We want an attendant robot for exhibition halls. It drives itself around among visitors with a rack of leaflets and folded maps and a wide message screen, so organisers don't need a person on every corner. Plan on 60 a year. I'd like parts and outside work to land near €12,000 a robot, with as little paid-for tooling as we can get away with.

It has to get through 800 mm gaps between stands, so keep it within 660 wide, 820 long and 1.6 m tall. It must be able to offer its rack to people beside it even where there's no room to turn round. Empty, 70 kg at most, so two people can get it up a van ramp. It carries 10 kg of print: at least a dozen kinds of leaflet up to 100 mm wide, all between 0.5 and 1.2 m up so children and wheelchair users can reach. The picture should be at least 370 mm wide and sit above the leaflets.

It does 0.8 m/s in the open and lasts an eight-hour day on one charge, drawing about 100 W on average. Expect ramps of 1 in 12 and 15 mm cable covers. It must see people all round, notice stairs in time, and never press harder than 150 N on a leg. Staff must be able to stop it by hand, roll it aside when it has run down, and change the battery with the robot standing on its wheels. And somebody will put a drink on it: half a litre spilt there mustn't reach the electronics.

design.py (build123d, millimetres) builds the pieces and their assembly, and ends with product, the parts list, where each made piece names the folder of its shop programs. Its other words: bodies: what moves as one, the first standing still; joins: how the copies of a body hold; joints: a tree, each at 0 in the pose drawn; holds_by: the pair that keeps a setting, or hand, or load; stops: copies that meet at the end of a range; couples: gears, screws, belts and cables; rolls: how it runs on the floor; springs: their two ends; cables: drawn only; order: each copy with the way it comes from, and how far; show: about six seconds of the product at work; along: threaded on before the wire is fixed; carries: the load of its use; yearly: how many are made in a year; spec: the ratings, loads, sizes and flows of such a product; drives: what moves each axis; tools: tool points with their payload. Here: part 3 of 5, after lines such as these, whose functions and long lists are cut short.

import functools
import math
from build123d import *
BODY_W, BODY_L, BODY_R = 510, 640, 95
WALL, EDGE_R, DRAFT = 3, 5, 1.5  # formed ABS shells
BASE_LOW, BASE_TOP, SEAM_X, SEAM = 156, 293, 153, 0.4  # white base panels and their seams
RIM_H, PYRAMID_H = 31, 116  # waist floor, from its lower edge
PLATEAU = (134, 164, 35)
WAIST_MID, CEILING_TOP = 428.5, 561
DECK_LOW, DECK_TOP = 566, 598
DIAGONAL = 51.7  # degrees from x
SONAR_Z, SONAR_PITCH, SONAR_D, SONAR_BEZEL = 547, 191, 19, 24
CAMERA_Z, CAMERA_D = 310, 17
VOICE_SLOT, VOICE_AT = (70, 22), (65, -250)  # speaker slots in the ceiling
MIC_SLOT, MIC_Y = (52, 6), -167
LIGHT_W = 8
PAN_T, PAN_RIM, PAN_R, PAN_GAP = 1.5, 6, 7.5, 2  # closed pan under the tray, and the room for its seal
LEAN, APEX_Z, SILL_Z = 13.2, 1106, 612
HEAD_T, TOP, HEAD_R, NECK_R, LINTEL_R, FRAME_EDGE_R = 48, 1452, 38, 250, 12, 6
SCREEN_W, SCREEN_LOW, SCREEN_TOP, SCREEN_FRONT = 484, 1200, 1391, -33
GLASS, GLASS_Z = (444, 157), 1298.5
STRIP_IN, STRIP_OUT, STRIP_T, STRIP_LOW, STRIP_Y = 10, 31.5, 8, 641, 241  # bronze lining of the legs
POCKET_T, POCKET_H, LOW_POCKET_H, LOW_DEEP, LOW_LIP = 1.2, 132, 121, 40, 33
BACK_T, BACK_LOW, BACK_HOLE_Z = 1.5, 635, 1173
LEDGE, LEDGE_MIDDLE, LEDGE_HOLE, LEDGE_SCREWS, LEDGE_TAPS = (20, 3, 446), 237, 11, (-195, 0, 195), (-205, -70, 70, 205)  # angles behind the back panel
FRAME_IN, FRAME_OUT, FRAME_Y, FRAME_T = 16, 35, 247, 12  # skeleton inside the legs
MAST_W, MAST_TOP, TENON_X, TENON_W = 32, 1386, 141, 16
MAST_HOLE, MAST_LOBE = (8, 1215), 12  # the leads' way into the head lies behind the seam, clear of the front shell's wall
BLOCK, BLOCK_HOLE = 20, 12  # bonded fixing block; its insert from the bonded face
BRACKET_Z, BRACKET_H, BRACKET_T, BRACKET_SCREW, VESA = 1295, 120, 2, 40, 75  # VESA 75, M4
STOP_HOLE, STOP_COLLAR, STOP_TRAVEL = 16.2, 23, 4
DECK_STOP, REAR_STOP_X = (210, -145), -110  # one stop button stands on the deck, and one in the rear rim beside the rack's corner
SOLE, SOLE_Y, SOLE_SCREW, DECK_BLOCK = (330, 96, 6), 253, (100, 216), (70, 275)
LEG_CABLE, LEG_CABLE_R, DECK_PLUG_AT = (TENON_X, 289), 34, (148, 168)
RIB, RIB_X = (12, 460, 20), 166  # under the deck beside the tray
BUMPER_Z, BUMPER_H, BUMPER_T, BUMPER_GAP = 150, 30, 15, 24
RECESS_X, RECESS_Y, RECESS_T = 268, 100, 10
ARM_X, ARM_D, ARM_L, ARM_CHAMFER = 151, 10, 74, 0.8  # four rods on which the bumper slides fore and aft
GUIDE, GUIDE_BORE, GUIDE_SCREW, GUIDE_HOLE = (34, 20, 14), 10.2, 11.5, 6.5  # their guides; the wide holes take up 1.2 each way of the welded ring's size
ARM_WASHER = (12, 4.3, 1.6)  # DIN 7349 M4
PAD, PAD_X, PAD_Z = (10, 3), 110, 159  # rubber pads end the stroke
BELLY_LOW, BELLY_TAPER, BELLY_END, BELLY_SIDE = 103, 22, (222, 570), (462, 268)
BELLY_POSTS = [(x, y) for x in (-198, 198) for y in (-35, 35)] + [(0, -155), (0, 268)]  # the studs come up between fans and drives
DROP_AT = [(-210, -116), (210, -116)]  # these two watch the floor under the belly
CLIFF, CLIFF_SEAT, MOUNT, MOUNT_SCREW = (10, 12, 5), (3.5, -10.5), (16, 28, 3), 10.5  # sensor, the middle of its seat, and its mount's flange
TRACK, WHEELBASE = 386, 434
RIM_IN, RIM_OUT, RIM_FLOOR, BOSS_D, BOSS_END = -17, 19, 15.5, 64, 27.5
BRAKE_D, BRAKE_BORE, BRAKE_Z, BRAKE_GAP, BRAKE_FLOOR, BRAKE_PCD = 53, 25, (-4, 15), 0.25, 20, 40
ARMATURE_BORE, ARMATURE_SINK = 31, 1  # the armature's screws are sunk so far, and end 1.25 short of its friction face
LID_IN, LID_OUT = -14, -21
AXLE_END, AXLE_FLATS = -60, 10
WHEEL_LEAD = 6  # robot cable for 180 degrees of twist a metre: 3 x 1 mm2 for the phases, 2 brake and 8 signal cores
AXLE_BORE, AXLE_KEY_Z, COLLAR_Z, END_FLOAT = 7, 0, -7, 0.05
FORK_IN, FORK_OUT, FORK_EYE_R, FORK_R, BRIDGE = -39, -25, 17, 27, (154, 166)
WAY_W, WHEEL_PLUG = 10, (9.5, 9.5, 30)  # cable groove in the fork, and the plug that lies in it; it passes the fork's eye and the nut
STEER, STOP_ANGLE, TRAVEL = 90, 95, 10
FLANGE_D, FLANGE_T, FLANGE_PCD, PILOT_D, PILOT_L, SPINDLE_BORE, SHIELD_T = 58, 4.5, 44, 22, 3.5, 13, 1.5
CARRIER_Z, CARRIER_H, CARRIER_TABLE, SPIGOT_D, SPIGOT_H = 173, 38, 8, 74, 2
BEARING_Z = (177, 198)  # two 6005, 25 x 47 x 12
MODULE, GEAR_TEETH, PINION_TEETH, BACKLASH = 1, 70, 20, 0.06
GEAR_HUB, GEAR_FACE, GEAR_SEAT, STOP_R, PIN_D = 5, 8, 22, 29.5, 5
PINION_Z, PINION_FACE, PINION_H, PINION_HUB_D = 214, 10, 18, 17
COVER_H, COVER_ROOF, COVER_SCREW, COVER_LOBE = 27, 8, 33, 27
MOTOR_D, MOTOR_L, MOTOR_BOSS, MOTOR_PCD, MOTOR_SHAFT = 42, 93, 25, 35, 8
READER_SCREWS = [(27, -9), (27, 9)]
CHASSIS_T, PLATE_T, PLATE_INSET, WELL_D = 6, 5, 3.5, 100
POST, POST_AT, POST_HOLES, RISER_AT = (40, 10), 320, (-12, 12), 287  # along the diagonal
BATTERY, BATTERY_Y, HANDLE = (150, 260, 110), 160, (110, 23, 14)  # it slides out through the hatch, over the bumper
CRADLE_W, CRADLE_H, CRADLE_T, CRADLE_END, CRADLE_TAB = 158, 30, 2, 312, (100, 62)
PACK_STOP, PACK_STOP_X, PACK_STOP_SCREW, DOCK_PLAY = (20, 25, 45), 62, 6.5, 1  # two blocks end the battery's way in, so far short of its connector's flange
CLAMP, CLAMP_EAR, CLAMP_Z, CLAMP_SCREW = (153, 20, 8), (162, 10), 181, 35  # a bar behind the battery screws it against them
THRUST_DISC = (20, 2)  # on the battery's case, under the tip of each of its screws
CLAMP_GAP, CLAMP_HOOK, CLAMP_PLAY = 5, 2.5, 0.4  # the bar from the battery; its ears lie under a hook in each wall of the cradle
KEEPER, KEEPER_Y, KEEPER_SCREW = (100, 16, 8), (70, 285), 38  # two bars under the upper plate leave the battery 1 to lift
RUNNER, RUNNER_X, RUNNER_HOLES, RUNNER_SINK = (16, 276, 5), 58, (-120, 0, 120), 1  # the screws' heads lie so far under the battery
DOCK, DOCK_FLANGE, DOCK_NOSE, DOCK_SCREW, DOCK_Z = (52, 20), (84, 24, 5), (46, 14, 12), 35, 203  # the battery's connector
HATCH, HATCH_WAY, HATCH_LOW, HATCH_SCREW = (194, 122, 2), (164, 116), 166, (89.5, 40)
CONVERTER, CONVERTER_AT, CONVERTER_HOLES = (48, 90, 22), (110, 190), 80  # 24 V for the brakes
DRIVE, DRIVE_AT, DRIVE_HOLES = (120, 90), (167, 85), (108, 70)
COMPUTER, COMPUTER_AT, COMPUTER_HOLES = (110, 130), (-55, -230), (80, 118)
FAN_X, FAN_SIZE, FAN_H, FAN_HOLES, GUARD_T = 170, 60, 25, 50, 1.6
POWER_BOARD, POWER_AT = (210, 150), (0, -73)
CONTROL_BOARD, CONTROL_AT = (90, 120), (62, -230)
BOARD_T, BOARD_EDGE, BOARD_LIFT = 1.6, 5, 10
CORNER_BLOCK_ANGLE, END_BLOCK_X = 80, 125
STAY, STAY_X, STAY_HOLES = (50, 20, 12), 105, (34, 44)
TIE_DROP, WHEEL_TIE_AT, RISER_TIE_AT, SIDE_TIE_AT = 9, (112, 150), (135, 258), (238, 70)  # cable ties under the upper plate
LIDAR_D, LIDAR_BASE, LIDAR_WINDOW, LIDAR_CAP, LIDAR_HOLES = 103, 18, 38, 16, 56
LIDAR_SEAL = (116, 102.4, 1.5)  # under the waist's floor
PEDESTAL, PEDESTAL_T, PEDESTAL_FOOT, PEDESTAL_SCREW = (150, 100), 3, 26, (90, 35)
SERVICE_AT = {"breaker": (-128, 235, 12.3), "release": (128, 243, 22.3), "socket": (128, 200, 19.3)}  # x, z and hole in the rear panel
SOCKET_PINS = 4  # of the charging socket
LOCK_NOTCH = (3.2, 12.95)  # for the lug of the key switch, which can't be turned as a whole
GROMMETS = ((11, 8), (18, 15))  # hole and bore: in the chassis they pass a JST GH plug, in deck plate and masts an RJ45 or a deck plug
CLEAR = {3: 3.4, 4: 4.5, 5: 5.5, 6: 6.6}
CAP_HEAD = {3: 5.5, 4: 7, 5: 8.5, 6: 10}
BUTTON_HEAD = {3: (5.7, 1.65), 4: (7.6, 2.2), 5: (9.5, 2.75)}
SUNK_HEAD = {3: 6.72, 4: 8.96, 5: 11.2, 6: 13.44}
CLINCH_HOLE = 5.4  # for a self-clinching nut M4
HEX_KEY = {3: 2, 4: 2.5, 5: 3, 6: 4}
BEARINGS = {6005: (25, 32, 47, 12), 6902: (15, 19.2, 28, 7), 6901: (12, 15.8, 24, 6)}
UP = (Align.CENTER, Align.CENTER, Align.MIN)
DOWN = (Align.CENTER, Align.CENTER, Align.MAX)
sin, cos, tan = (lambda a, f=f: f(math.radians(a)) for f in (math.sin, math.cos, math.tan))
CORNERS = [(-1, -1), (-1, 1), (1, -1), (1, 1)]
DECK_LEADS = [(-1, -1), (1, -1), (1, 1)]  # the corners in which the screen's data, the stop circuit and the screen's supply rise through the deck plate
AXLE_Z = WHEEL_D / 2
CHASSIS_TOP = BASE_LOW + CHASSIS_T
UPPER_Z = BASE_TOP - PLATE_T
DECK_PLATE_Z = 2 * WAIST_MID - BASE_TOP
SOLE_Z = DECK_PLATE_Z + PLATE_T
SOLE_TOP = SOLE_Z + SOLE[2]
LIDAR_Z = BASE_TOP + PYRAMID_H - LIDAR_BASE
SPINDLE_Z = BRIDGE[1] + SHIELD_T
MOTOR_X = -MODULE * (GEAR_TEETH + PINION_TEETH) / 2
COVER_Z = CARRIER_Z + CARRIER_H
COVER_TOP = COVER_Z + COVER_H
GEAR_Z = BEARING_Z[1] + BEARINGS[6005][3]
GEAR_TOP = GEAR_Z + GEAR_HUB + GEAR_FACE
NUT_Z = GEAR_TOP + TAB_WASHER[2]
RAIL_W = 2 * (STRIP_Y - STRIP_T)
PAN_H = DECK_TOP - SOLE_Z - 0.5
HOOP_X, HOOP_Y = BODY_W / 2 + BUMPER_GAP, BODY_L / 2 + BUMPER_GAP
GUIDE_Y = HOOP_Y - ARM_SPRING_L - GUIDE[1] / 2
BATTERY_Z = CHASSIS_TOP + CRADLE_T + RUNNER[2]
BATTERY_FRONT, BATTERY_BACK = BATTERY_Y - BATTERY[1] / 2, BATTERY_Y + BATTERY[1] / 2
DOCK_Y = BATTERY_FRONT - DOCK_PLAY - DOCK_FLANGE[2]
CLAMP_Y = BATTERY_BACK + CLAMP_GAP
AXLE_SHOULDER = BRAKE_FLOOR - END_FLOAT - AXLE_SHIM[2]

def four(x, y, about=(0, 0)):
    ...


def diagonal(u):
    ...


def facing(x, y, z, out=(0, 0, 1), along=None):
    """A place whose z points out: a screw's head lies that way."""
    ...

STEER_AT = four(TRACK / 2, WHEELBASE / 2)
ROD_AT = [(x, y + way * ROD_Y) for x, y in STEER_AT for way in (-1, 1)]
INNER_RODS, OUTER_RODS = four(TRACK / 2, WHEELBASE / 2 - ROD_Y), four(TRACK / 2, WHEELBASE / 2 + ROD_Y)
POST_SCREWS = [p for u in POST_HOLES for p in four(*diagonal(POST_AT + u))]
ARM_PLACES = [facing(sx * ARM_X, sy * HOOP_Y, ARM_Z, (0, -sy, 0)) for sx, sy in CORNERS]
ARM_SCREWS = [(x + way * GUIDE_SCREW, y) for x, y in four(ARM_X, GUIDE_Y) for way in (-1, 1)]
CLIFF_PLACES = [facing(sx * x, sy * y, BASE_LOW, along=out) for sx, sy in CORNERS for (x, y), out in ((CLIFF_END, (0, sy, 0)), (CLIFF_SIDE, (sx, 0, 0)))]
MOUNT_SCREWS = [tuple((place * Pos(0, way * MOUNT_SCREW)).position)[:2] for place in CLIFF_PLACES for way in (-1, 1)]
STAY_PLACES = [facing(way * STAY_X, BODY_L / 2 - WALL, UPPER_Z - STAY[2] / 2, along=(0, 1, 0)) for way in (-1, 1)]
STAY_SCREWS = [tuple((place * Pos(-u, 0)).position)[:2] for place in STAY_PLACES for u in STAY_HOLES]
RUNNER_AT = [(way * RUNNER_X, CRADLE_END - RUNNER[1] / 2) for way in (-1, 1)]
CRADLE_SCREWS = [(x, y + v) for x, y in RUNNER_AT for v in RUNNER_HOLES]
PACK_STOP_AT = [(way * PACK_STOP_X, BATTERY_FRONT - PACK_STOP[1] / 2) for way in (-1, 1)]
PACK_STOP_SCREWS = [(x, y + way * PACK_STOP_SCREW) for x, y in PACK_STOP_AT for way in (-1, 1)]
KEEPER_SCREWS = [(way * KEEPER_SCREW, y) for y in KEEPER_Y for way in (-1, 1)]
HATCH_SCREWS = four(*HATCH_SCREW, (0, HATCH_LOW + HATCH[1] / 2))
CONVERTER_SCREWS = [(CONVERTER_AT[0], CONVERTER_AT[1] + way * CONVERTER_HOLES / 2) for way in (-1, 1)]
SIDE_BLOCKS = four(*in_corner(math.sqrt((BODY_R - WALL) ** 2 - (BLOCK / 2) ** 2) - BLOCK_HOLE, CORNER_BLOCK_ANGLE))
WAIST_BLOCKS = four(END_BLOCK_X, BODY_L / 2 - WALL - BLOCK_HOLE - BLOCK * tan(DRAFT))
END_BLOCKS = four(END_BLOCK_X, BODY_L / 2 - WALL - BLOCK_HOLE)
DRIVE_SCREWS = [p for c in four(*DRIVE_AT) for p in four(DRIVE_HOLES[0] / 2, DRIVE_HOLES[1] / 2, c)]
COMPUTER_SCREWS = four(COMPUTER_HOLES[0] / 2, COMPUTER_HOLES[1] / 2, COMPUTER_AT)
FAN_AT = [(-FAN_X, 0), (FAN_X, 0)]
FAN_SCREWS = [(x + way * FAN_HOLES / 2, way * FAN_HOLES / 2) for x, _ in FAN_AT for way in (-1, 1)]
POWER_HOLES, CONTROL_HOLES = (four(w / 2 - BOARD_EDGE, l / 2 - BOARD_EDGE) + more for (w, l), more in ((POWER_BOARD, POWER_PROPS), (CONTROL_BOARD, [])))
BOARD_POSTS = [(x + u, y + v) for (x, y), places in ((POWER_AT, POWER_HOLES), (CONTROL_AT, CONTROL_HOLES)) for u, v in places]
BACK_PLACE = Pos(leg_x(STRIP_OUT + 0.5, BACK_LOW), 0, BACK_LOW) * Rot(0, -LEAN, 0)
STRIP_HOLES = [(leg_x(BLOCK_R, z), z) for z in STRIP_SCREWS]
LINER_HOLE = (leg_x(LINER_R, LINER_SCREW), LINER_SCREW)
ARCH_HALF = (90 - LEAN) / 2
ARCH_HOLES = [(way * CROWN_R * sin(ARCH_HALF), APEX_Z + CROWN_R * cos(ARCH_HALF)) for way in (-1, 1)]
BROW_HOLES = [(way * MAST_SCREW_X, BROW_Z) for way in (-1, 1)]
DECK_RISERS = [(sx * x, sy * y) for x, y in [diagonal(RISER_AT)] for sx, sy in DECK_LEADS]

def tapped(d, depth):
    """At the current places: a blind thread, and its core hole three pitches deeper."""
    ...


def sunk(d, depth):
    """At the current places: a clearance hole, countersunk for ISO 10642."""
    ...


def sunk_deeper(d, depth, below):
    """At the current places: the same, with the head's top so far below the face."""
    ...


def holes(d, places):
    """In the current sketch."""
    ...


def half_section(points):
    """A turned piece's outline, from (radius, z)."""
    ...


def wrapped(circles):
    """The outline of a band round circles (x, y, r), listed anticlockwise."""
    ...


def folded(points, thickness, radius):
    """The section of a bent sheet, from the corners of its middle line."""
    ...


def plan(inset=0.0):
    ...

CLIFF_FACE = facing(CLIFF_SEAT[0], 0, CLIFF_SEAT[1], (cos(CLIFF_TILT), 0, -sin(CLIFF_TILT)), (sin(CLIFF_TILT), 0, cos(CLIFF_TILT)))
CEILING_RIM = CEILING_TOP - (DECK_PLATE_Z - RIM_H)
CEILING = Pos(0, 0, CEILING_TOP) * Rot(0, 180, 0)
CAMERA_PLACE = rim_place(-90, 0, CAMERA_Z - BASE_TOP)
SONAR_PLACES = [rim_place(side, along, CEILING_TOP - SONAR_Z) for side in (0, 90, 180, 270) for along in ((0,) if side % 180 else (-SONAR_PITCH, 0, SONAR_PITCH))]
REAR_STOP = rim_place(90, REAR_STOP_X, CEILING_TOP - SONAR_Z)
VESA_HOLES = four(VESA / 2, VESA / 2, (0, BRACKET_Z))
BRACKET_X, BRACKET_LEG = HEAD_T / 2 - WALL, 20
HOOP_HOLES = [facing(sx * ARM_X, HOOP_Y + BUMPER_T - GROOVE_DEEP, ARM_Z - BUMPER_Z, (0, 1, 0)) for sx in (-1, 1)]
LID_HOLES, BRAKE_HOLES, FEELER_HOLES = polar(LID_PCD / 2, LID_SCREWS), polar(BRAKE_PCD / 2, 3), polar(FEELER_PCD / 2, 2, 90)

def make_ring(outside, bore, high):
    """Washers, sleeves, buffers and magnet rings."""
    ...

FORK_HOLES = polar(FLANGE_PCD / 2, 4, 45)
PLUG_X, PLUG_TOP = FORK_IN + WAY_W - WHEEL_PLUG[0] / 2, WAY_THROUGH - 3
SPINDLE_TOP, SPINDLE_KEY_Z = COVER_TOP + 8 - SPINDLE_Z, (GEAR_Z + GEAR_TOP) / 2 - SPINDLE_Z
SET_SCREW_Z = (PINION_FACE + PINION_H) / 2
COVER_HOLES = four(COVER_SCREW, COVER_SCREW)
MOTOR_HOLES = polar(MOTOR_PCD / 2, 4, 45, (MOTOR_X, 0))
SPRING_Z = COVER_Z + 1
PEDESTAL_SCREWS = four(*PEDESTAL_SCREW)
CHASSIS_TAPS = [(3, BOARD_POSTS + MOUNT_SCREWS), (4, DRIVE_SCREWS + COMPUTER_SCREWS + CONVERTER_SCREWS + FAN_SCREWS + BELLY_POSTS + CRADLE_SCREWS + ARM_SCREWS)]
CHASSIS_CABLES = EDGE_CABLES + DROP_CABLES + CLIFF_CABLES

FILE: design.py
UPPER_TAPS = [(4, SIDE_BLOCKS + KEEPER_SCREWS), (5, PEDESTAL_SCREWS + STAY_SCREWS)]
DECK_TAPS = [(5, four(*SOLE_SCREW))]


def chassis_outline():
    with BuildSketch() as outline:
        add(plan(PLATE_INSET))
        for size, places in (((90, 210), [(0, BATTERY_Y - 15)]), ((84, 66), four(*DRIVE_AT)), ((86, 92), [COMPUTER_AT])):  # windows that cradle, drives and computer close
            with Locations(*places):
                RectangleRounded(*size, 12, mode=Mode.SUBTRACT)
        holes(WELL_D, STEER_AT)
        holes(FAN_SIZE - 4, FAN_AT)
        holes(GROMMETS[0][0], CHASSIS_CABLES)
        holes(CLEAR[6], ROD_AT)  # a countersink locates each inner rod; the carrier lines the outer one up in this play before it is tightened
        holes(CLEAR[4], SIDE_BLOCKS + END_BLOCKS)
        holes(CLEAR[5], PACK_STOP_SCREWS)
    return outline.sketch


def upper_outline():
    with BuildSketch() as outline:
        add(plan(PLATE_INSET))
        for sx, sy in CORNERS:  # motors and cables rise through these
            motor = (sx * (TRACK / 2 + MOTOR_X), sy * WHEELBASE / 2, 26)
            x, y = diagonal(RISER_AT - 1.5)
            add(wrapped([motor, (sx * x, sy * y, 9.5), motor, (motor[0] - sx * 32, motor[1], 24)]), mode=Mode.SUBTRACT)
            with Locations((sx * (TRACK + MOTOR_X) / 2, motor[1])):
                SlotCenterToCenter(-MOTOR_X, 4 * WHEEL_LEAD, mode=Mode.SUBTRACT)
        RectangleRounded(110, 110, 20, mode=Mode.SUBTRACT)
        with Locations((-165, 0), (165, 0)):
            RectangleRounded(120, 250, 20, mode=Mode.SUBTRACT)
        with Locations((0, -180), (0, 180)):
            RectangleRounded(130, 190, 20, mode=Mode.SUBTRACT)
        holes(CLEAR[6], ROD_AT)
        holes(CLEAR[5], POST_SCREWS)
        holes(CLEAR[4], WAIST_BLOCKS)
    return outline.sketch


def deck_outline():
    with BuildSketch() as outline:
        add(plan(LIGHT_W + 5))
        RectangleRounded(400, 270, 30, mode=Mode.SUBTRACT)
        with Locations((0, -230), (0, 230)):
            RectangleRounded(150, 110, 15, mode=Mode.SUBTRACT)
        holes(GROMMETS[1][0], DECK_RISERS)
        holes(CLEAR[5], POST_SCREWS)
    return outline.sketch


CHASSIS_SUNK = [(6, INNER_RODS), (5, PACK_STOP_SCREWS), (4, SIDE_BLOCKS + END_BLOCKS)]


def plate(outline, thickness, taps, from_below=()):
    with BuildPart() as sheet:
        extrude(outline, amount=thickness, dir=(0, 0, 1))
        for d, places in taps:
            with Locations(*places):
                Cylinder(d / 2, thickness, align=UP, mode=Mode.SUBTRACT)
        for d, places in from_below:
            with Locations(*[facing(x, y, 0, (0, 0, -1)) for x, y in places]):
                sunk(d, thickness)
    return sheet.part


def make_chassis():
    return plate(chassis_outline(), CHASSIS_T, CHASSIS_TAPS, CHASSIS_SUNK)


def make_upper_plate():
    return plate(upper_outline(), PLATE_T, UPPER_TAPS)


def make_deck_plate():
    return plate(deck_outline(), PLATE_T, DECK_TAPS)


POST_L = DECK_PLATE_Z - BASE_TOP


def make_post():
    with BuildPart() as post:
        Box(*POST, POST_L, align=UP)
        with Locations(*[facing(u, 0, z, (0, 0, way)) for u in POST_HOLES for z, way in ((0, -1), (POST_L, 1))]):
            tapped(5, 14)
    return post.part

def hat(width, high, foot, thickness, length):
    """A bent hat along y: its crown's outer face is z = 0, and its feet end at z = high."""
    x, z = (width - thickness) / 2, high - thickness / 2
    with BuildPart() as sheet:
        extrude(Plane.XZ * folded([(-width / 2 - foot, z), (-x, z), (-x, thickness / 2), (x, thickness / 2), (x, z), (width / 2 + foot, z)], thickness, thickness), amount=length / 2, both=True)
    return sheet.part


STAND = (PEDESTAL[0], LIDAR_Z - BASE_TOP, PEDESTAL_FOOT, PEDESTAL_T, PEDESTAL[1])
LIDAR_SCREWS = four(LIDAR_HOLES / 2, LIDAR_HOLES / 2)
CRADLE_START, CRADLE_HOLES = BATTERY_FRONT + 1, [(CLEAR[4], CRADLE_SCREWS), (8, BELLY_POSTS[-1:])]


def clamp_slot():
    """Corners in (y, z), in each wall of the cradle: the bar's ear drops in, and goes back under the hook."""
    front, back = CLAMP_Y - CLAMP_HOOK - CLAMP_PLAY, CLAMP_Y + CLAMP[2]
    low, high = CLAMP_Z - CLAMP_EAR[1] / 2 - CHASSIS_TOP, CLAMP_Z + CLAMP_EAR[1] / 2 + CLAMP_PLAY - CHASSIS_TOP
    return [(front, CRADLE_H + 1), (front, low), (back, low), (back, high), (back - CLAMP_HOOK, high), (back - CLAMP_HOOK, CRADLE_H + 1)]


def make_battery_cradle():
    """A channel on the chassis that guides the battery onto the connector in its end tab, which bears nothing else."""
    t, x, y = CRADLE_T, (CRADLE_W - CRADLE_T) / 2, DOCK_Y - CRADLE_T / 2
    with BuildPart() as cradle:
        extrude(Plane.XZ.offset(-CRADLE_START) * folded([(-x, CRADLE_H), (-x, t / 2), (x, t / 2), (x, CRADLE_H)], t, t), amount=CRADLE_END - CRADLE_START, dir=(0, 1, 0))
        extrude(Plane.YZ * folded([(y, CRADLE_TAB[1]), (y, t / 2), (CRADLE_START + 10, t / 2)], t, t), amount=CRADLE_TAB[0] / 2, both=True)
        with BuildSketch(Plane.XZ.offset(-y)):
            with Locations((0, DOCK_Z - CHASSIS_TOP)):
                RectangleRounded(DOCK[0] + 2, DOCK[1] + 2, 2)
                with Locations((-DOCK_SCREW, 0), (DOCK_SCREW, 0)):
                    Circle(CLEAR[4] / 2)
        extrude(amount=t, both=True, mode=Mode.SUBTRACT)
        with BuildSketch(Plane.YZ):
            Polygon(*clamp_slot(), align=None)
        extrude(amount=CRADLE_W, both=True, mode=Mode.SUBTRACT)
        for d, places in CRADLE_HOLES:
            with Locations(*places):
                Cylinder(d / 2, t, align=UP, mode=Mode.SUBTRACT)
    return cradle.part


def make_battery_runner():
    with BuildPart() as runner:
        Box(*RUNNER, align=UP)
        with Locations(*[(0, v, RUNNER[2]) for v in RUNNER_HOLES]):
            sunk_deeper(4, RUNNER[2], RUNNER_SINK)
    return runner.part


def make_battery_keeper():
    """Its face at z = 0 lies under the upper plate."""
    with BuildPart() as keeper:
        Box(*KEEPER, align=UP)
        with Locations(*[(way * KEEPER_SCREW, 0, KEEPER[2]) for way in (-1, 1)]):
            sunk_deeper(4, KEEPER[2], RUNNER_SINK)
    return keeper.part


def make_battery_stop():
    with BuildPart() as stop:
        Box(*PACK_STOP, align=UP)
        with Locations(*[facing(0, way * PACK_STOP_SCREW, 0, (0, 0, -1)) for way in (-1, 1)]):
            tapped(5, 16)
    return stop.part


def make_battery_clamp():
    """Its shoulders lie between the cradle's walls, and its ears in their slots."""
    with BuildPart() as clamp:
        with BuildSketch():
            Rectangle(*CLAMP[:2])
            Rectangle(*CLAMP_EAR)
            holes(6, [(-CLAMP_SCREW, 0), (CLAMP_SCREW, 0)])
        extrude(amount=CLAMP[2])
    return clamp.part


def make_pedestal():
    with BuildPart() as stand:
        add(hat(*STAND))
        for d, places in ((4, LIDAR_SCREWS), (5, PEDESTAL_SCREWS)):
            with Locations(*places):
                Cylinder(CLEAR[d] / 2, STAND[1], align=UP, mode=Mode.SUBTRACT)
    return stand.part


def board(size, places):
    with BuildPart() as bare:
        with BuildSketch():
            Rectangle(*size)
            holes(3.2, places)
        extrude(amount=BOARD_T)
    return bare.part


def make_power_board():
    return board(POWER_BOARD, POWER_HOLES)


def make_control_board():
    return board(CONTROL_BOARD, CONTROL_HOLES)


# ---------------------------------------------------------------- Bought units

def make_battery():
    with BuildPart() as pack:
        Box(*BATTERY, align=UP)
        fillet(pack.edges().filter_by(Axis.Z), 6)
        chamfer(pack.edges().group_by(Axis.Z)[-1], 2)
        with Locations(facing(0, -BATTERY[1] / 2, DOCK_Z - BATTERY_Z, (0, 1, 0), (1, 0, 0))):
            Box(DOCK_NOSE[0] + 0.4, DOCK_NOSE[1] + 0.4, DOCK_NOSE[2] + 1, align=UP, mode=Mode.SUBTRACT)  # its half of the connector
        with BuildSketch(Plane.XY.offset(BATTERY[2] / 2)):
            with Locations((0, BATTERY[1] / 2)):
                RectangleRounded(HANDLE[0], 2 * HANDLE[1], 8)
                RectangleRounded(HANDLE[0] - 16, 2 * HANDLE[1] - 12, 4, mode=Mode.SUBTRACT)
        extrude(amount=HANDLE[2] / 2, both=True)
    return pack.part


def make_battery_dock():
    """Its flange stands on z = 0, and its nose points to the battery."""
    with BuildPart() as dock:
        Box(*DOCK_FLANGE, align=UP)
        Box(*DOCK, 18, align=DOWN)
        with Locations((0, 0, DOCK_FLANGE[2])):
            Box(*DOCK_NOSE, align=UP)
        chamfer(dock.edges().group_by(Axis.Z)[-1], 2.5)
        with Locations((-DOCK_SCREW, 0), (DOCK_SCREW, 0)):
            Cylinder(2, DOCK_FLANGE[2], align=UP, mode=Mode.SUBTRACT)
    return dock.part


def make_converter():
    with BuildPart() as converter:
        Box(*CONVERTER[:2], 2, align=UP)
        Box(CONVERTER[0], CONVERTER[1] - 22, CONVERTER[2], align=UP)
        with Locations((0, 0, CONVERTER[2])):
            with GridLocations(0, 50, 1, 2):
                Box(36, 9, 8, align=UP)  # keyed sockets
        with GridLocations(0, CONVERTER_HOLES, 1, 2):
            Cylinder(CLEAR[4] / 2, 2, align=UP, mode=Mode.SUBTRACT)
    return converter.part


def make_cliff_sensor():
    with BuildPart() as sensor:
        Box(*CLIFF, align=UP)
        fillet(sensor.edges().filter_by(Axis.Z), 1)
        with Locations((0, -2.5, CLIFF[2]), (0, 2.5, CLIFF[2])):
            Cylinder(1.8, 0.5, align=DOWN, mode=Mode.SUBTRACT)  # sending and receiving windows
    return sensor.part


def make_servo_drive():
    with BuildPart() as drive:
        Box(*DRIVE, 4, align=UP)
        Box(DRIVE[0] - 24, DRIVE[1], 28, align=UP)
        with Locations((0, 0, 28)):
            with GridLocations(8, 0, 11, 1):
                Box(2, DRIVE[1] - 40, 8, align=UP)
            with GridLocations(30, DRIVE[1] - 14, 3, 2):
                Box(24, 10, 8, align=UP)  # keyed sockets
        with GridLocations(*DRIVE_HOLES, 2, 2):
            Cylinder(CLEAR[4] / 2, 4, align=UP, mode=Mode.SUBTRACT)
    return drive.part


def make_computer():
    with BuildPart() as computer:
        Box(*COMPUTER, 2, align=UP)
        Box(COMPUTER[0], COMPUTER[1] - 24, 44, align=UP)
        with Locations((0, 0, 44)):
            with GridLocations(8, 0, 14, 1):
                Box(2, COMPUTER[1] - 24, 10, align=UP)
        with Locations((0, COMPUTER[1] / 2 - 12, 28)):
            with GridLocations(20, 0, 5, 1):
                Box(14, 4, 12)  # supply, USB and Ethernet sockets
        with GridLocations(*COMPUTER_HOLES, 2, 2):
            Cylinder(CLEAR[4] / 2, 2, align=UP, mode=Mode.SUBTRACT)
    return computer.part


def make_fan():
    with BuildPart() as fan:
        with BuildSketch():
            RectangleRounded(FAN_SIZE, FAN_SIZE, 4)
            holes(FAN_SIZE - 3, [(0, 0)])
            holes(CLEAR[4], four(FAN_HOLES / 2, FAN_HOLES / 2))
        extrude(amount=FAN_H)
        Cylinder(14, FAN_H - 2, align=UP)
        for turn in (0, 90):
            Box(FAN_SIZE - 1, 3, 2, rotation=(0, 0, turn), align=UP)
        with Locations((0, 0, 14)):
            with PolarLocations(20, 7):
                Box(14, 17, 1, rotation=(45, 0, 0))
    return fan.part


def make_fan_guard():
    with BuildPart() as guard:
        with BuildSketch():
            for r in (28, 21, 14, 7):
                Circle(r + GUARD_T / 2)
                Circle(r - GUARD_T / 2, mode=Mode.SUBTRACT)
            for turn in (45, 135):
                Rectangle(FAN_HOLES / cos(45), GUARD_T, rotation=turn)
            with GridLocations(FAN_HOLES, FAN_HOLES, 2, 2):
                Circle(CLEAR[4] / 2 + GUARD_T)
                Circle(CLEAR[4] / 2, mode=Mode.SUBTRACT)
        extrude(amount=GUARD_T)
    return guard.part


def make_lidar_base():
    with BuildPart() as base:
        Cylinder(LIDAR_D / 2, LIDAR_BASE, align=UP)
        with Locations(*LIDAR_SCREWS):
            Cylinder(2, 8, align=UP, mode=Mode.SUBTRACT)
        with Locations((0, 0, LIDAR_BASE)):
            Cylinder(6, LIDAR_WINDOW, align=UP)
    return base.part


def make_lidar_cap():
    with BuildPart() as cap:
        Cylinder(LIDAR_D / 2, LIDAR_CAP, align=UP)
        fillet(cap.edges().group_by(Axis.Z)[-1], 4)
    return cap.part


def make_lidar_head():
    with BuildPart() as head:
        add(make_ring(LIDAR_D - 14, 12.06, LIDAR_WINDOW - 0.4))
        with Locations((0, -LIDAR_D / 2, 4)):
            Box(LIDAR_D, 36, LIDAR_WINDOW, align=UP, mode=Mode.SUBTRACT)
        with Locations(*[facing(x, 18 - LIDAR_D / 2, 21, (0, -1, 0)) for x in (-13, 13)]):
            Cylinder(11, 3, align=UP)  # sending and receiving lenses
    return head.part


def make_sonar():
    with BuildPart() as sonar:
        revolve(half_section([(0, 1.2), (5.5, 1.2), (5.5, 0.4), (6.5, 0.4), (6.5, 1.2), (SONAR_BEZEL / 2 - 1, 1.2), (SONAR_BEZEL / 2, 0.2), (SONAR_D / 2 - 0.1, 0.2), (SONAR_D / 2 - 0.1, -20), (0, -20)]), Axis.Z)
    return sonar.part


def make_camera():
    with BuildPart() as camera:
        revolve(half_section([(0, 0.6), (4, 0), (5.5, 0), (6.5, 1.2), (CAMERA_D / 2, 1.2), (CAMERA_D / 2, 0.2), (CAMERA_D / 2 - 1.1, 0.2), (CAMERA_D / 2 - 1.1, -32), (0, -32)]), Axis.Z)
    return camera.part


def make_speaker():
    """A sealed box; its rim is z = 0."""
    with BuildPart() as speaker:
        with BuildSketch():
            RectangleRounded(VOICE_SLOT[0] + 16, VOICE_SLOT[1] + 16, 4)
        extrude(amount=18)
        with BuildSketch():
            SlotOverall(VOICE_SLOT[0] + 4, VOICE_SLOT[1] + 4)
        extrude(amount=3, taper=45, mode=Mode.SUBTRACT)
    return speaker.part


def make_box(length, width, high, radius=3):
    """Small potted modules."""
    with BuildPart() as module:
        Box(length, width, high, align=UP)
        fillet(module.edges().filter_by(Axis.Z), radius)
    return module.part


def make_led_strip():
    with BuildPart() as strip:
        with BuildSketch():
            add(plan(0.5 + LIGHT_W))
            add(plan(2 + LIGHT_W), mode=Mode.SUBTRACT)
            split(bisect_by=Plane.YZ.offset(4))
        extrude(amount=DECK_LOW - CEILING_TOP)
    return strip.part


def make_screen():
    middle, high = (SCREEN_LOW + SCREEN_TOP) / 2, SCREEN_TOP - SCREEN_LOW
    with BuildPart() as screen:
        for x, z, size in ((SCREEN_FRONT, GLASS_Z, (*GLASS, 4)), (1 - HEAD_T / 2, middle, (SCREEN_W, high - 1, 12)), (-2, middle, (SCREEN_W - 2, high - 3, 12))):
            with BuildSketch(Plane.YZ.offset(x)):
                with Locations((0, z)):
                    RectangleRounded(*size)
        loft(ruled=True)
        with BuildSketch(Plane.YZ.offset(SCREEN_FRONT)):
            with Locations((0, GLASS_Z)):
                RectangleRounded(GLASS[0] - 4, GLASS[1] - 4, 2)
        extrude(amount=1.5, mode=Mode.SUBTRACT)
        with BuildSketch(Plane.YZ.offset(-2)):
            with Locations((0, BRACKET_Z)):
                RectangleRounded(300, BRACKET_H, 8)  # the player's housing
        extrude(amount=BRACKET_X - BRACKET_T + 2)
        with Locations(*[facing(BRACKET_X - BRACKET_T, y, z, (1, 0, 0)) for y, z in VESA_HOLES]):
            Cylinder(2, 9, align=DOWN, mode=Mode.SUBTRACT)
    return screen.part


def make_screen_glass():
    with BuildPart() as glass:
        with BuildSketch(Plane.YZ):
            RectangleRounded(GLASS[0] - 6.4, GLASS[1] - 6.4, 1)
        extrude(amount=1.5)
    return glass.part


def make_stop_body():
    with BuildPart() as body:
        revolve(half_section([(0, 5), (7.1, 5), (7.1, 11), (STOP_COLLAR / 2 - 1, 11), (STOP_COLLAR / 2, 10), (STOP_COLLAR / 2, 0), (8, 0), (8, -9), (0, -9)]), Axis.Z)
    return body.part


def make_stop_head():
    with BuildPart() as head:
        with Locations((0, 0, 17)):
            Cylinder(20, 15, align=UP)
        fillet(head.edges().group_by(Axis.Z)[-1], 8)
        with Locations((0, 0, 5 + STOP_TRAVEL)):
            Cylinder(7.05, 12, align=UP)
    return head.part


def make_stop_contacts():
    with BuildPart() as contacts:
        with Locations((0, 0, -9)):
            Cylinder(7.9, 10.5, align=DOWN)
    return contacts.part


def make_release_body():
    """Of the key switch; its lug at -y lies in the panel's notch."""
    with BuildPart() as body:
        revolve(half_section([(0, 2), (9.55, 2), (9.55, 9), (13.5, 9), (15, 7.5), (15, 0), (11, 0), (11, -16), (0, -16)]), Axis.Z)
        Box(LOCK_NOTCH[0] - 0.2, LOCK_NOTCH[1] - 0.25, 1.6, align=(Align.CENTER, Align.MAX, Align.MAX))
    return body.part


def make_release_lock():
    """Its key comes out in the middle position only, and stays with the staff."""
    with BuildPart() as lock:
        with Locations((0, 0, 2)):
            Cylinder(9.5, 8.5, align=UP)
        chamfer(lock.edges().group_by(Axis.Z)[-1], 0.6)
        with Locations((0, 0, 4)):
            Box(2, 8, 8, align=UP, mode=Mode.SUBTRACT)
    return lock.part


def make_release_contacts():
    with BuildPart() as contacts:
        with Locations((0, 0, -16)):
            Box(30, 34, 4, align=DOWN)
        with Locations((0, 0, -20)):
            with GridLocations(20, 0, 2, 1):
                Box(9.8, 40, 25, align=DOWN)
    return contacts.part


def make_breaker():
    with BuildPart() as breaker:
        with Locations((0, 0, -WALL)):
            Box(20, 50, 45, align=DOWN)
            Cylinder(6, 11, align=UP)
        with Locations(Pos(0, 0, 6) * Rot(-10, 0, 0)):
            Cone(2, 2.5, 16, align=UP)
    return breaker.part


def make_socket():
    with BuildPart() as socket:
        revolve(half_section([(0, -2), (7.5, -2), (7.5, 8), (10, 8), (10, 2), (11.5, 2), (11.5, 0), (9.5, 0), (9.5, -12), (0, -12)]), Axis.Z)
        with Locations((0, 0, -2)):
            with PolarLocations(4, SOCKET_PINS):
                Cylinder(1.25, 8, align=UP)
    return socket.part


def make_nut(d, flats, high):
    with BuildPart() as nut:
        with BuildSketch():
            RegularPolygon(flats / 2, 6, major_radius=False)
            Circle(d / 2, mode=Mode.SUBTRACT)
        extrude(amount=high)
        revolve(half_section([(0, 0), (flats / 2, 0), (0.6 * flats, 0.06 * flats), (0.6 * flats, high - 0.06 * flats), (flats / 2, high), (0, high)]), Axis.Z, mode=Mode.INTERSECT)
    return nut.part


def make_axle_nut():
    with BuildPart() as nut:
        add(make_nut(12, 18, 10.8))
        revolve(half_section([(6, 10.8), (8.45, 10.8), (8.45, 13.2), (7.2, 14.4), (6, 14.4)]), Axis.Z)  # collar with the nylon ring
    return nut.part


def make_rivet():
    grip = 2 * POCKET_T
    with BuildPart() as rivet:
        revolve(half_section([(0, 1.8), (1.6, 1.3), (2.6, 0), (1.5, 0), (1.5, -grip), (2.6, -grip), (1.6, -grip - 1.3), (0, -grip - 1.8)]), Axis.Z)
    return rivet.part


def make_cable_tie():
    """Its pad is z = 0, and the cables run along x."""
    with BuildPart() as tie:
        Box(20, 20, 3, align=UP)
        add(facing(-2, 0, TIE_DROP, (1, 0, 0)) * make_ring(14, 11.6, 4))
    return tie.part


STUD = {3: 6, 4: 8}  # lengths of the standoffs' studs, as sold


def make_standoff(d, flats, length):
    """The stud points down from z = 0."""
    with BuildPart() as standoff:
        with BuildSketch():
            RegularPolygon(flats / 2, 6, major_radius=False)
        extrude(amount=length)
        Cylinder(d / 2, STUD[d], align=DOWN)
        with Locations((0, 0, length)):
            Cylinder(d / 2, 2 * d + 1, align=DOWN, mode=Mode.SUBTRACT)
    return standoff.part


def make_grommet(hole, bore, deep):
    """A rubber bush, pushed in from z = 0."""
    with BuildPart() as grommet:
        revolve(half_section([(bore / 2, 1.5), (hole / 2 + 1, 1.5), (hole / 2 + 1.5, 1), (hole / 2 + 1.5, 0), (hole / 2 + 0.12, 0), (hole / 2 + 0.12, -deep), (bore / 2, -deep)]), Axis.Z)
    return grommet.part


def make_clinch_nut():
    with BuildPart() as nut:
        revolve(half_section([(2, 2), (3.95, 2), (3.95, 0), (CLINCH_HOLE / 2, 0), (CLINCH_HOLE / 2, -0.9), (2, -0.9)]), Axis.Z)
    return nut.part


def make_insert():
    with BuildPart() as insert:
        Cylinder(2.5, 8, align=DOWN)
        Cylinder(2, 8, align=DOWN, mode=Mode.SUBTRACT)
    return insert.part


def make_pin(d, length):
    with BuildPart() as pin:
        Cylinder(d / 2, length, align=UP)
        chamfer(pin.edges(), 0.45)
    return pin.part


def make_inner_ring(number):
    bore, middle, _, width = BEARINGS[number]
    return make_ring(middle, bore, width)


def make_outer_ring(number):
    _, middle, outside, width = BEARINGS[number]
    with BuildPart() as ring:
        revolve(half_section([(middle / 2 + 0.05, 0.3), (outside / 2 - 2, 0.3), (outside / 2 - 2, 0), (outside / 2, 0), (outside / 2, width), (outside / 2 - 2, width), (outside / 2 - 2, width - 0.3), (middle / 2 + 0.05, width - 0.3)]), Axis.Z)
    return ring.part


@functools.cache
def make_screw(name):
    """By its standard and size, such as ISO4762 M4x12."""
    kind, size = name.split(" M")
    d, length = map(int, size.split("x"))
    shank = [(0, -length), (0.39 * d, -length), (d / 2, 0.11 * d - length)]
    if kind == "ISO4762":
        head = [(d / 2, 0), (CAP_HEAD[d] / 2, 0), (CAP_HEAD[d] / 2, 0.9 * d), (CAP_HEAD[d] / 2 - 0.1 * d, d), (0, d)]
    elif kind == "ISO7380":
        wide, high = BUTTON_HEAD[d]
        head = [(d / 2, 0), (wide / 2, 0), (wide / 2, 0.15 * high), (0.43 * wide, 0.5 * high), (0.33 * wide, 0.82 * high), (0.22 * wide, high), (0, high)]
    elif kind == "ISO10642":
        head = [(d / 2, (d - SUNK_HEAD[d]) / 2), (SUNK_HEAD[d] / 2, 0), (0, 0)]
    else:
        head = [(d / 2, 0), (0, 0)]
    with BuildPart() as screw:
        revolve(half_section(shank + head), Axis.Z)
        with BuildSketch(Plane.XY.offset(head[-1][1])):
            RegularPolygon(d / 4 if kind == "ISO4026" else HEX_KEY[d] / 2 + 0.3 * (kind == "ISO4762"), 6, major_radius=False)
        extrude(amount=-0.4 * d, mode=Mode.SUBTRACT)
    return screw.part


# ---------------------------------------------------------------- Where the copies lie

ABOVE, BELOW = (0, 0, 1), (0, 0, -1)
TURNS = [Location(), Rot(0, 0, 180)]
MODULES = [Pos(x, y) * TURNS[x < 0] for x, y in STEER_AT]
WHEELS = [module * Pos(0, 0, AXLE_Z) * Rot(0, 90, 0) for module in MODULES]
KEYED = [module * TURNS[1] for module in MODULES]  # for what has its keyway inboard
PINION_TURN = Pos(MOTOR_X, 0) * Rot(0, 0, 180 / PINION_TEETH)
UPRIGHT = Rot(90, 0, 0)  # a flat piece drawn in (x, z): its own z points to -y
LININGS = [turn * Pos(0, STRIP_Y) * UPRIGHT for turn in TURNS]
SIDE_BLOCK_PLACES = [facing(x, y, z, out, (sx * cos(CORNER_BLOCK_ANGLE), sy * sin(CORNER_BLOCK_ANGLE), 0)) for (x, y), (sx, sy) in zip(SIDE_BLOCKS, CORNERS) for z, out in ((CHASSIS_TOP, BELOW), (UPPER_Z, ABOVE))]
END_BLOCK_PLACES = [facing(x, y, CHASSIS_TOP, BELOW, (0, math.copysign(1, y), 0)) for x, y in END_BLOCKS]
DECK_BLOCK_PLACES = [facing(x, y, SOLE_TOP, BELOW, (1, 0, 0)) for x, y in four(*DECK_BLOCK)]
LEG_BLOCK_PLACES = [facing(sx * x, sy * (FRAME_Y + FRAME_T), z, (0, -sy, 0), (sx * cos(LEAN), 0, sin(LEAN))) for sx, sy in CORNERS for x, z in STRIP_HOLES]
HEAD_BLOCK_PLACES = [facing(x, sy * (FRAME_Y + FRAME_T), z, (0, -sy, 0), (math.copysign(1, x), 0, 0)) for x, z in BROW_HOLES for sy in (-1, 1)]
WAIST_BLOCK_PLACES = [facing(x, y, BASE_TOP, BELOW, (0, math.copysign(1, y), 0)) for x, y in WAIST_BLOCKS]
BLOCK_PLACES = SIDE_BLOCK_PLACES[::2] + END_BLOCK_PLACES + DECK_BLOCK_PLACES + LEG_BLOCK_PLACES + HEAD_BLOCK_PLACES + WAIST_BLOCK_PLACES  # those with an insert
LINER_BLOCK_PLACES, CROWN_BLOCK_PLACES = ([facing(way * x, sy * (FRAME_Y + FRAME_T), z, (0, -sy, 0), (way * cos(rise), 0, sin(rise))) for sy in (1, -1) for way in (-1, 1)]
                                          for (x, z), rise in ((LINER_HOLE, LEAN), (ARCH_HOLES[1], 90 - ARCH_HALF)))
LEG_SCREWS, ARCH_SCREWS = [(sx * x, sy, z) for sx, sy in CORNERS for x, z in STRIP_HOLES], [(x, sy, z) for sy in (-1, 1) for x, z in ARCH_HOLES]
LINING_SCREWS = LEG_SCREWS + ARCH_SCREWS
CEILING_SLOPE = math.degrees(math.atan2(PYRAMID_H - RIM_H, (BODY_L - PLATEAU[1]) / 2 - CEILING_RIM * tan(DRAFT)))
SERVICE = {name: facing(x, BODY_L / 2, z, (0, 1, 0), (1, 0, 0)) for name, (x, z, _) in SERVICE_AT.items()}
# Neither button can tip the robot: a blow of 250 N on the rear one gives 137 N m against 143, and the brakes slip first; the other is pressed downward.
STOP_PLACES = [CEILING * REAR_STOP, Pos(*DECK_STOP, DECK_TOP)]
CLAMP_PLACE = facing(0, CLAMP_Y, CLAMP_Z, (0, 1, 0), (1, 0, 0))
LEDGE_PLACES = [BACK_PLACE * Pos(-BACK_T, way * RAIL_W / 2, LEDGE_MIDDLE) * turn for way, turn in ((-1, Rot(0, 180, 0)), (1, TURNS[1]))]
DOCK_PLACE = facing(0, DOCK_Y, DOCK_Z, (0, 1, 0), (1, 0, 0))
DECK_PLUGS = [(sx * DECK_PLUG_AT[0], sy * DECK_PLUG_AT[1]) for sx, sy in DECK_LEADS]
BOARD_Z = CHASSIS_TOP + BOARD_LIFT


def level(points, z, out=ABOVE):
    return [facing(x, y, z, out) for x, y in points]


def in_each(frames, *places):
    return [frame * place for frame in frames for place in places]


def up(z):
    return Pos(0, 0, z)


def on_ceiling(x, y):
    """Inside the ceiling's front slope."""
    z = CEILING_RIM + (BODY_L / 2 - CEILING_RIM * tan(DRAFT) + y) * tan(CEILING_SLOPE) - WALL / cos(CEILING_SLOPE) - 0.1
    return CEILING * Pos(x, y, z) * Rot(180 + CEILING_SLOPE, 0, 0)


def at_rods(z, out=ABOVE):
    return level(ROD_AT, z, out)


PLACES = {
    **dict.fromkeys(("Tyre", "Rim", "Lid", "Axle", "Hub cap", "Stator", "Magnet ring", "Brake magnet", "Brake armature"), WHEELS),
    "Brake screw": in_each(WHEELS, *level(BRAKE_HOLES, COLLAR_Z, BELOW)), "Armature screw": in_each(WHEELS, *level(BRAKE_HOLES, BOSS_END - ARMATURE_SINK)),
    "Brake shim": in_each(WHEELS, up(BRAKE_FLOOR)), "Axle shim": in_each(WHEELS, up(AXLE_SHOULDER)),
    "Wheel encoder ring": in_each(WHEELS, up(LID_IN)),
    **dict.fromkeys(("Lid bearing inner", "Lid bearing outer"), in_each(WHEELS, up(LID_OUT))),
    **dict.fromkeys(("Rim bearing inner", "Rim bearing outer"), in_each(WHEELS, up(BRAKE_FLOOR))),
    "Axle key": in_each(WHEELS, Pos(5, 0, AXLE_KEY_Z)),
    "Lid screw": in_each(WHEELS, *level(LID_HOLES, LID_OUT, BELOW)),
    "Axle washer": in_each(WHEELS, facing(0, 0, FORK_IN, BELOW)),
    "Axle nut": in_each(WHEELS, facing(0, 0, FORK_IN - 2.5, BELOW)),
    "Axle grommet": in_each(WHEELS, facing(0, 0, AXLE_END, BELOW)),
    "Axle collar": in_each(WHEELS, up(FORK_OUT)),
    "Chassis grommet": level(CHASSIS_CABLES, CHASSIS_TOP), "Deck grommet": level(DECK_RISERS, SOLE_Z),
    "Mast grommet": [facing(MAST_HOLE[0], way * (FRAME_Y + FRAME_T), MAST_HOLE[1], (0, way, 0)) for way in (1, -1)],
    "Cable tie": [facing(x, y, UPPER_Z, BELOW, along) for at, along in ((WHEEL_TIE_AT, (0, 1, 0)), (RISER_TIE_AT, (1, 0, 0)), (SIDE_TIE_AT, (0, 1, 0))) for x, y in four(*at)],
    "Deck plug": [Pos(x, y, SOLE_Z) for x, y in DECK_PLUGS],
    "Wheel plug": in_each(MODULES, Pos(PLUG_X, 0, PLUG_TOP - WHEEL_PLUG[2])),
    "Fork": MODULES,
    "Wheel shield": in_each(MODULES, up(BRIDGE[1])), "Spindle": in_each(KEYED, up(SPINDLE_Z)), "Lead sleeve": in_each(MODULES, up(SPINDLE_Z + SPINDLE_TOP)),
    "Fork screw": in_each(MODULES, *level(FORK_HOLES, SPINDLE_Z + FLANGE_T)),
    "Carrier": in_each(MODULES, up(CARRIER_Z)),
    **dict.fromkeys(("Steering bearing inner", "Steering bearing outer"), in_each(MODULES, *map(up, BEARING_Z))),
    "Bearing spacer": in_each(MODULES, up(BEARING_Z[0] + BEARINGS[6005][3])),
    "Circlip": in_each(MODULES, up(BEARING_Z[0] - 1.75)),
    "Gear key": in_each(KEYED, Pos(GEAR_SEAT / 2 - 2.5, 0, SPINDLE_Z + SPINDLE_KEY_Z)),
    "Steering gear": in_each(KEYED, up(GEAR_Z)),
    "Stop pin": in_each(MODULES, Pos(STOP_R, 0, GEAR_TOP - 16)),
    "Tab washer": in_each(KEYED, up(GEAR_TOP)), "Lock nut": in_each(MODULES, up(NUT_Z)),
    "Gear cover": in_each(MODULES, up(COVER_Z)),
    "Cover screw": in_each(MODULES, *level(COVER_HOLES, COVER_TOP)),
    "Steering motor": in_each(MODULES, Pos(MOTOR_X, 0, COVER_TOP)),
    "Motor shaft": in_each(MODULES, PINION_TURN * up(COVER_TOP)),
    "Motor screw": in_each(MODULES, *level(MOTOR_HOLES, COVER_TOP - COVER_ROOF, BELOW)),
    "Pinion": in_each(MODULES, PINION_TURN * up(PINION_Z)),

    "Set screw": in_each(MODULES, PINION_TURN * facing(MOTOR_SHAFT / 2 - 1 + 5, 0, PINION_Z + SET_SCREW_Z, (1, 0, 0))),
    "Steering encoder ring": in_each(MODULES, up(COVER_TOP + 1.5)),
    "Steering encoder reader": in_each(MODULES, up(COVER_TOP)),
    "Reader screw": in_each(MODULES, *level(READER_SCREWS, COVER_TOP + 8)),
    "Upper bush": at_rods(COVER_Z), "Lower bush": at_rods(CARRIER_Z, BELOW),
    **dict.fromkeys(("Guide rod", "Rebound buffer"), at_rods(CHASSIS_TOP)),
    "Spring": at_rods(SPRING_Z), "Bump sleeve": at_rods(SPRING_Z + TRAVEL),
    "Inner rod screw": level(INNER_RODS, BASE_LOW, BELOW), "Outer rod screw": level(OUTER_RODS, BASE_LOW, BELOW), "Rod head screw": at_rods(BASE_TOP),
    "Chassis": [up(BASE_LOW)], "Upper plate": [up(UPPER_Z)], "Deck plate": [up(DECK_PLATE_Z)],
    "Post": [Pos(x, y, BASE_TOP) * Rot(0, 0, math.degrees(math.atan2(y, x))) for x, y in four(*diagonal(POST_AT))],
    "Post foot screw": level(POST_SCREWS, UPPER_Z, BELOW), "Post head screw": level(POST_SCREWS, SOLE_Z),
    "Battery cradle": [up(CHASSIS_TOP)], "Battery runner": [Pos(x, y, CHASSIS_TOP + CRADLE_T) for x, y in RUNNER_AT], "Cradle screw": level(CRADLE_SCREWS, BATTERY_Z - RUNNER_SINK),
    "Battery": [Pos(0, BATTERY_Y, BATTERY_Z)], "Battery dock": [DOCK_PLACE], "Dock screw": in_each([DOCK_PLACE], *level([(-DOCK_SCREW, 0), (DOCK_SCREW, 0)], -CRADLE_T, BELOW)),
    "Battery stop": [Pos(x, y, CHASSIS_TOP) for x, y in PACK_STOP_AT], "Battery stop screw": level(PACK_STOP_SCREWS, BASE_LOW, BELOW),
    "Battery keeper": [facing(0, y, UPPER_Z, BELOW, (1, 0, 0)) for y in KEEPER_Y], "Keeper screw": level(KEEPER_SCREWS, UPPER_Z - KEEPER[2] + RUNNER_SINK, BELOW),
    "Battery clamp": [CLAMP_PLACE], **{name: in_each([CLAMP_PLACE], *level([(-CLAMP_SCREW, 0), (CLAMP_SCREW, 0)], z)) for name, z in (("Thrust disc", -CLAMP_GAP), ("Clamp nut", CLAMP[2]), ("Clamp screw", 16 + THRUST_DISC[1] - CLAMP_GAP))},
    "Hatch": [facing(0, BODY_L / 2, HATCH_LOW + HATCH[1] / 2, (0, 1, 0), (1, 0, 0))],
    "Hatch nut": [facing(x, BODY_L / 2 - WALL, z, (0, -1, 0)) for x, z in HATCH_SCREWS], "Hatch screw": [facing(x, BODY_L / 2 + HATCH[2], z, (0, 1, 0)) for x, z in HATCH_SCREWS],
    "Brake converter": [Pos(*CONVERTER_AT, CHASSIS_TOP)], "Converter screw": level(CONVERTER_SCREWS, CHASSIS_TOP + 2),
    "Servo drive": [Pos(x, y, CHASSIS_TOP) for x, y in four(*DRIVE_AT)], "Drive screw": level(DRIVE_SCREWS, CHASSIS_TOP + 4),
    "Computer": [Pos(*COMPUTER_AT, CHASSIS_TOP)], "Computer screw": level(COMPUTER_SCREWS, CHASSIS_TOP + 2),
    "Fan": [Pos(x, y, CHASSIS_TOP) for x, y in FAN_AT], "Fan guard": [Pos(x, y, CHASSIS_TOP + FAN_H) for x, y in FAN_AT], "Fan screw": level(FAN_SCREWS, CHASSIS_TOP + FAN_H + GUARD_T),
    "Power board": [Pos(*POWER_AT, BOARD_Z)], "Control board": [Pos(*CONTROL_AT, BOARD_Z)],
    "Board standoff": level(BOARD_POSTS, CHASSIS_TOP), "Board screw": level(BOARD_POSTS, BOARD_Z + BOARD_T),
    "Pedestal": [up(LIDAR_Z) * Rot(180, 0, 0)], "Pedestal screw": level(PEDESTAL_SCREWS, BASE_TOP + PEDESTAL_T),
    "Lidar base": [up(LIDAR_Z)], "Lidar window": [up(LIDAR_Z + LIDAR_BASE)], "Lidar head": [up(LIDAR_Z + LIDAR_BASE + 0.2)], "Lidar cap": [up(LIDAR_Z + LIDAR_BASE + LIDAR_WINDOW)],
    "Lidar screw": level(LIDAR_SCREWS, LIDAR_Z - PEDESTAL_T, BELOW), "Lidar seal": [up(BASE_TOP + PYRAMID_H - WALL - LIDAR_SEAL[2])],
    "Belly pan": [up(BELLY_LOW)], "Belly standoff": level(BELLY_POSTS, BASE_LOW, BELOW), "Belly screw": level(BELLY_POSTS, BELLY_LOW, BELOW),
    "Drop sensor": [facing(x, y, BELLY_LOW, BELOW, (1, 0, 0)) for x, y in DROP_AT],
    "Cliff mount": CLIFF_PLACES, "Cliff sensor": in_each(CLIFF_PLACES, CLIFF_FACE), "Mount screw": level(MOUNT_SCREWS, BASE_LOW - MOUNT[2], BELOW),
    **dict.fromkeys(("Bumper hoop", "Contact edge"), in_each(TURNS, up(BUMPER_Z))),
    "Bumper bar": in_each(TURNS, Pos(RECESS_X, 0, BUMPER_Z)), **dict.fromkeys(("Bumper arm", "Arm spring"), ARM_PLACES), "Hoop screw": in_each(in_each(TURNS, up(BUMPER_Z)), *HOOP_HOLES),
    "Arm guide": [Pos(x, y, BASE_LOW) for x, y in four(ARM_X, GUIDE_Y)], "Arm washer": level(ARM_SCREWS, BASE_LOW - GUIDE[2], BELOW), "Arm screw": level(ARM_SCREWS, BASE_LOW - GUIDE[2] - ARM_WASHER[2], BELOW),
    "Bumper pad": [facing(sx * PAD_X, sy * HOOP_Y, PAD_Z, (0, sy, 0)) for sx, sy in CORNERS],
    "Panel stay": STAY_PLACES, "Stay screw": level(STAY_SCREWS, UPPER_Z - STAY[2], BELOW), "Rear screw": in_each(STAY_PLACES, facing(WALL, 0, 0, (1, 0, 0))),
    "Side panel": in_each(TURNS, up(BASE_LOW)),
    "Front panel": [Pos(0, WALL - BODY_L / 2, BASE_LOW) * UPRIGHT], "Rear panel": [TURNS[1] * Pos(0, WALL - BODY_L / 2, BASE_LOW) * UPRIGHT],
    "Shell block": BLOCK_PLACES + SIDE_BLOCK_PLACES[1::2], "Liner block": LINER_BLOCK_PLACES, "Crown block": CROWN_BLOCK_PLACES, "Insert": BLOCK_PLACES + LINER_BLOCK_PLACES + CROWN_BLOCK_PLACES,
    "Panel foot screw": level(SIDE_BLOCKS + END_BLOCKS, BASE_LOW, BELOW), "Panel head screw": level(SIDE_BLOCKS, UPPER_Z - BLOCK, BELOW), "Waist screw": level(WAIST_BLOCKS, UPPER_Z, BELOW),
    **dict.fromkeys(("Stop button body", "Stop button head", "Stop button contacts"), STOP_PLACES), "Stop button nut": in_each(STOP_PLACES, up(-WALL - 4)),
    "Stop gusset": [CEILING], "Stop prop": [Pos(*DECK_STOP, SOLE_Z)],
    **dict.fromkeys(("Release body", "Release lock", "Release contacts"), [SERVICE["release"]]), "Release nut": [SERVICE["release"] * up(-WALL - 5)],
    "Breaker": [SERVICE["breaker"]], "Breaker nut": [SERVICE["breaker"]],
    "Charge socket": [SERVICE["socket"]], "Socket nut": [SERVICE["socket"] * up(-WALL - 3)],
    "Waist floor": [up(BASE_TOP)], "Waist ceiling": [CEILING],
    "Pillar": [up(WAIST_MID) * turn * Rot(0, 0, DIAGONAL) for turn in (Rot(0, 0, 180), Rot(0, 180, 0), Rot(180, 0, 0), Location())],
    "Camera": [up(BASE_TOP) * CAMERA_PLACE], "Sonar": in_each([CEILING], *SONAR_PLACES),
    "Speaker": [on_ceiling(way * VOICE_AT[0], VOICE_AT[1]) for way in (1, -1)], "Microphone": [on_ceiling(0, MIC_Y)],
    **dict.fromkeys(("Light guide", "LED strip"), in_each(TURNS, up(CEILING_TOP))),
    **dict.fromkeys(("Deck cover", "Back shell", "Screen"), [Location()]),
    "Deck rib": [Pos(way * RIB_X, 0, SOLE_TOP) for way in (-1, 1)], "Deck seal": [up(DECK_LOW)],
    "Drip pan": [up(SOLE_Z)], "Pan seal": [up(SOLE_Z + PAN_H)], "Deck tray": [up(SOLE_Z + PAN_T)],
    **dict.fromkeys(("Foot", "Mirrored foot", "Liner"), TURNS),
    "Sole": in_each(TURNS, up(SOLE_Z)), "Sole screw": level(four(*SOLE_SCREW), SOLE_TOP),
    "Deck screw": level(four(*DECK_BLOCK), SOLE_Z, BELOW), "Tenon screw": level(four(TENON_X, FRAME_Y + FRAME_T / 2), SOLE_Z, BELOW),
    "Skeleton": [Pos(0, y) * UPRIGHT for y in (FRAME_Y + FRAME_T, -FRAME_Y)],
    "Front shell": TURNS[1:],
    "Screen bracket": [Pos(BRACKET_X, 0, BRACKET_Z)], "Screen glass": [Pos(SCREEN_FRONT, 0, GLASS_Z)],
    "Screen screw": [facing(HEAD_T / 2, y, z, (1, 0, 0)) for y, z in VESA_HOLES],
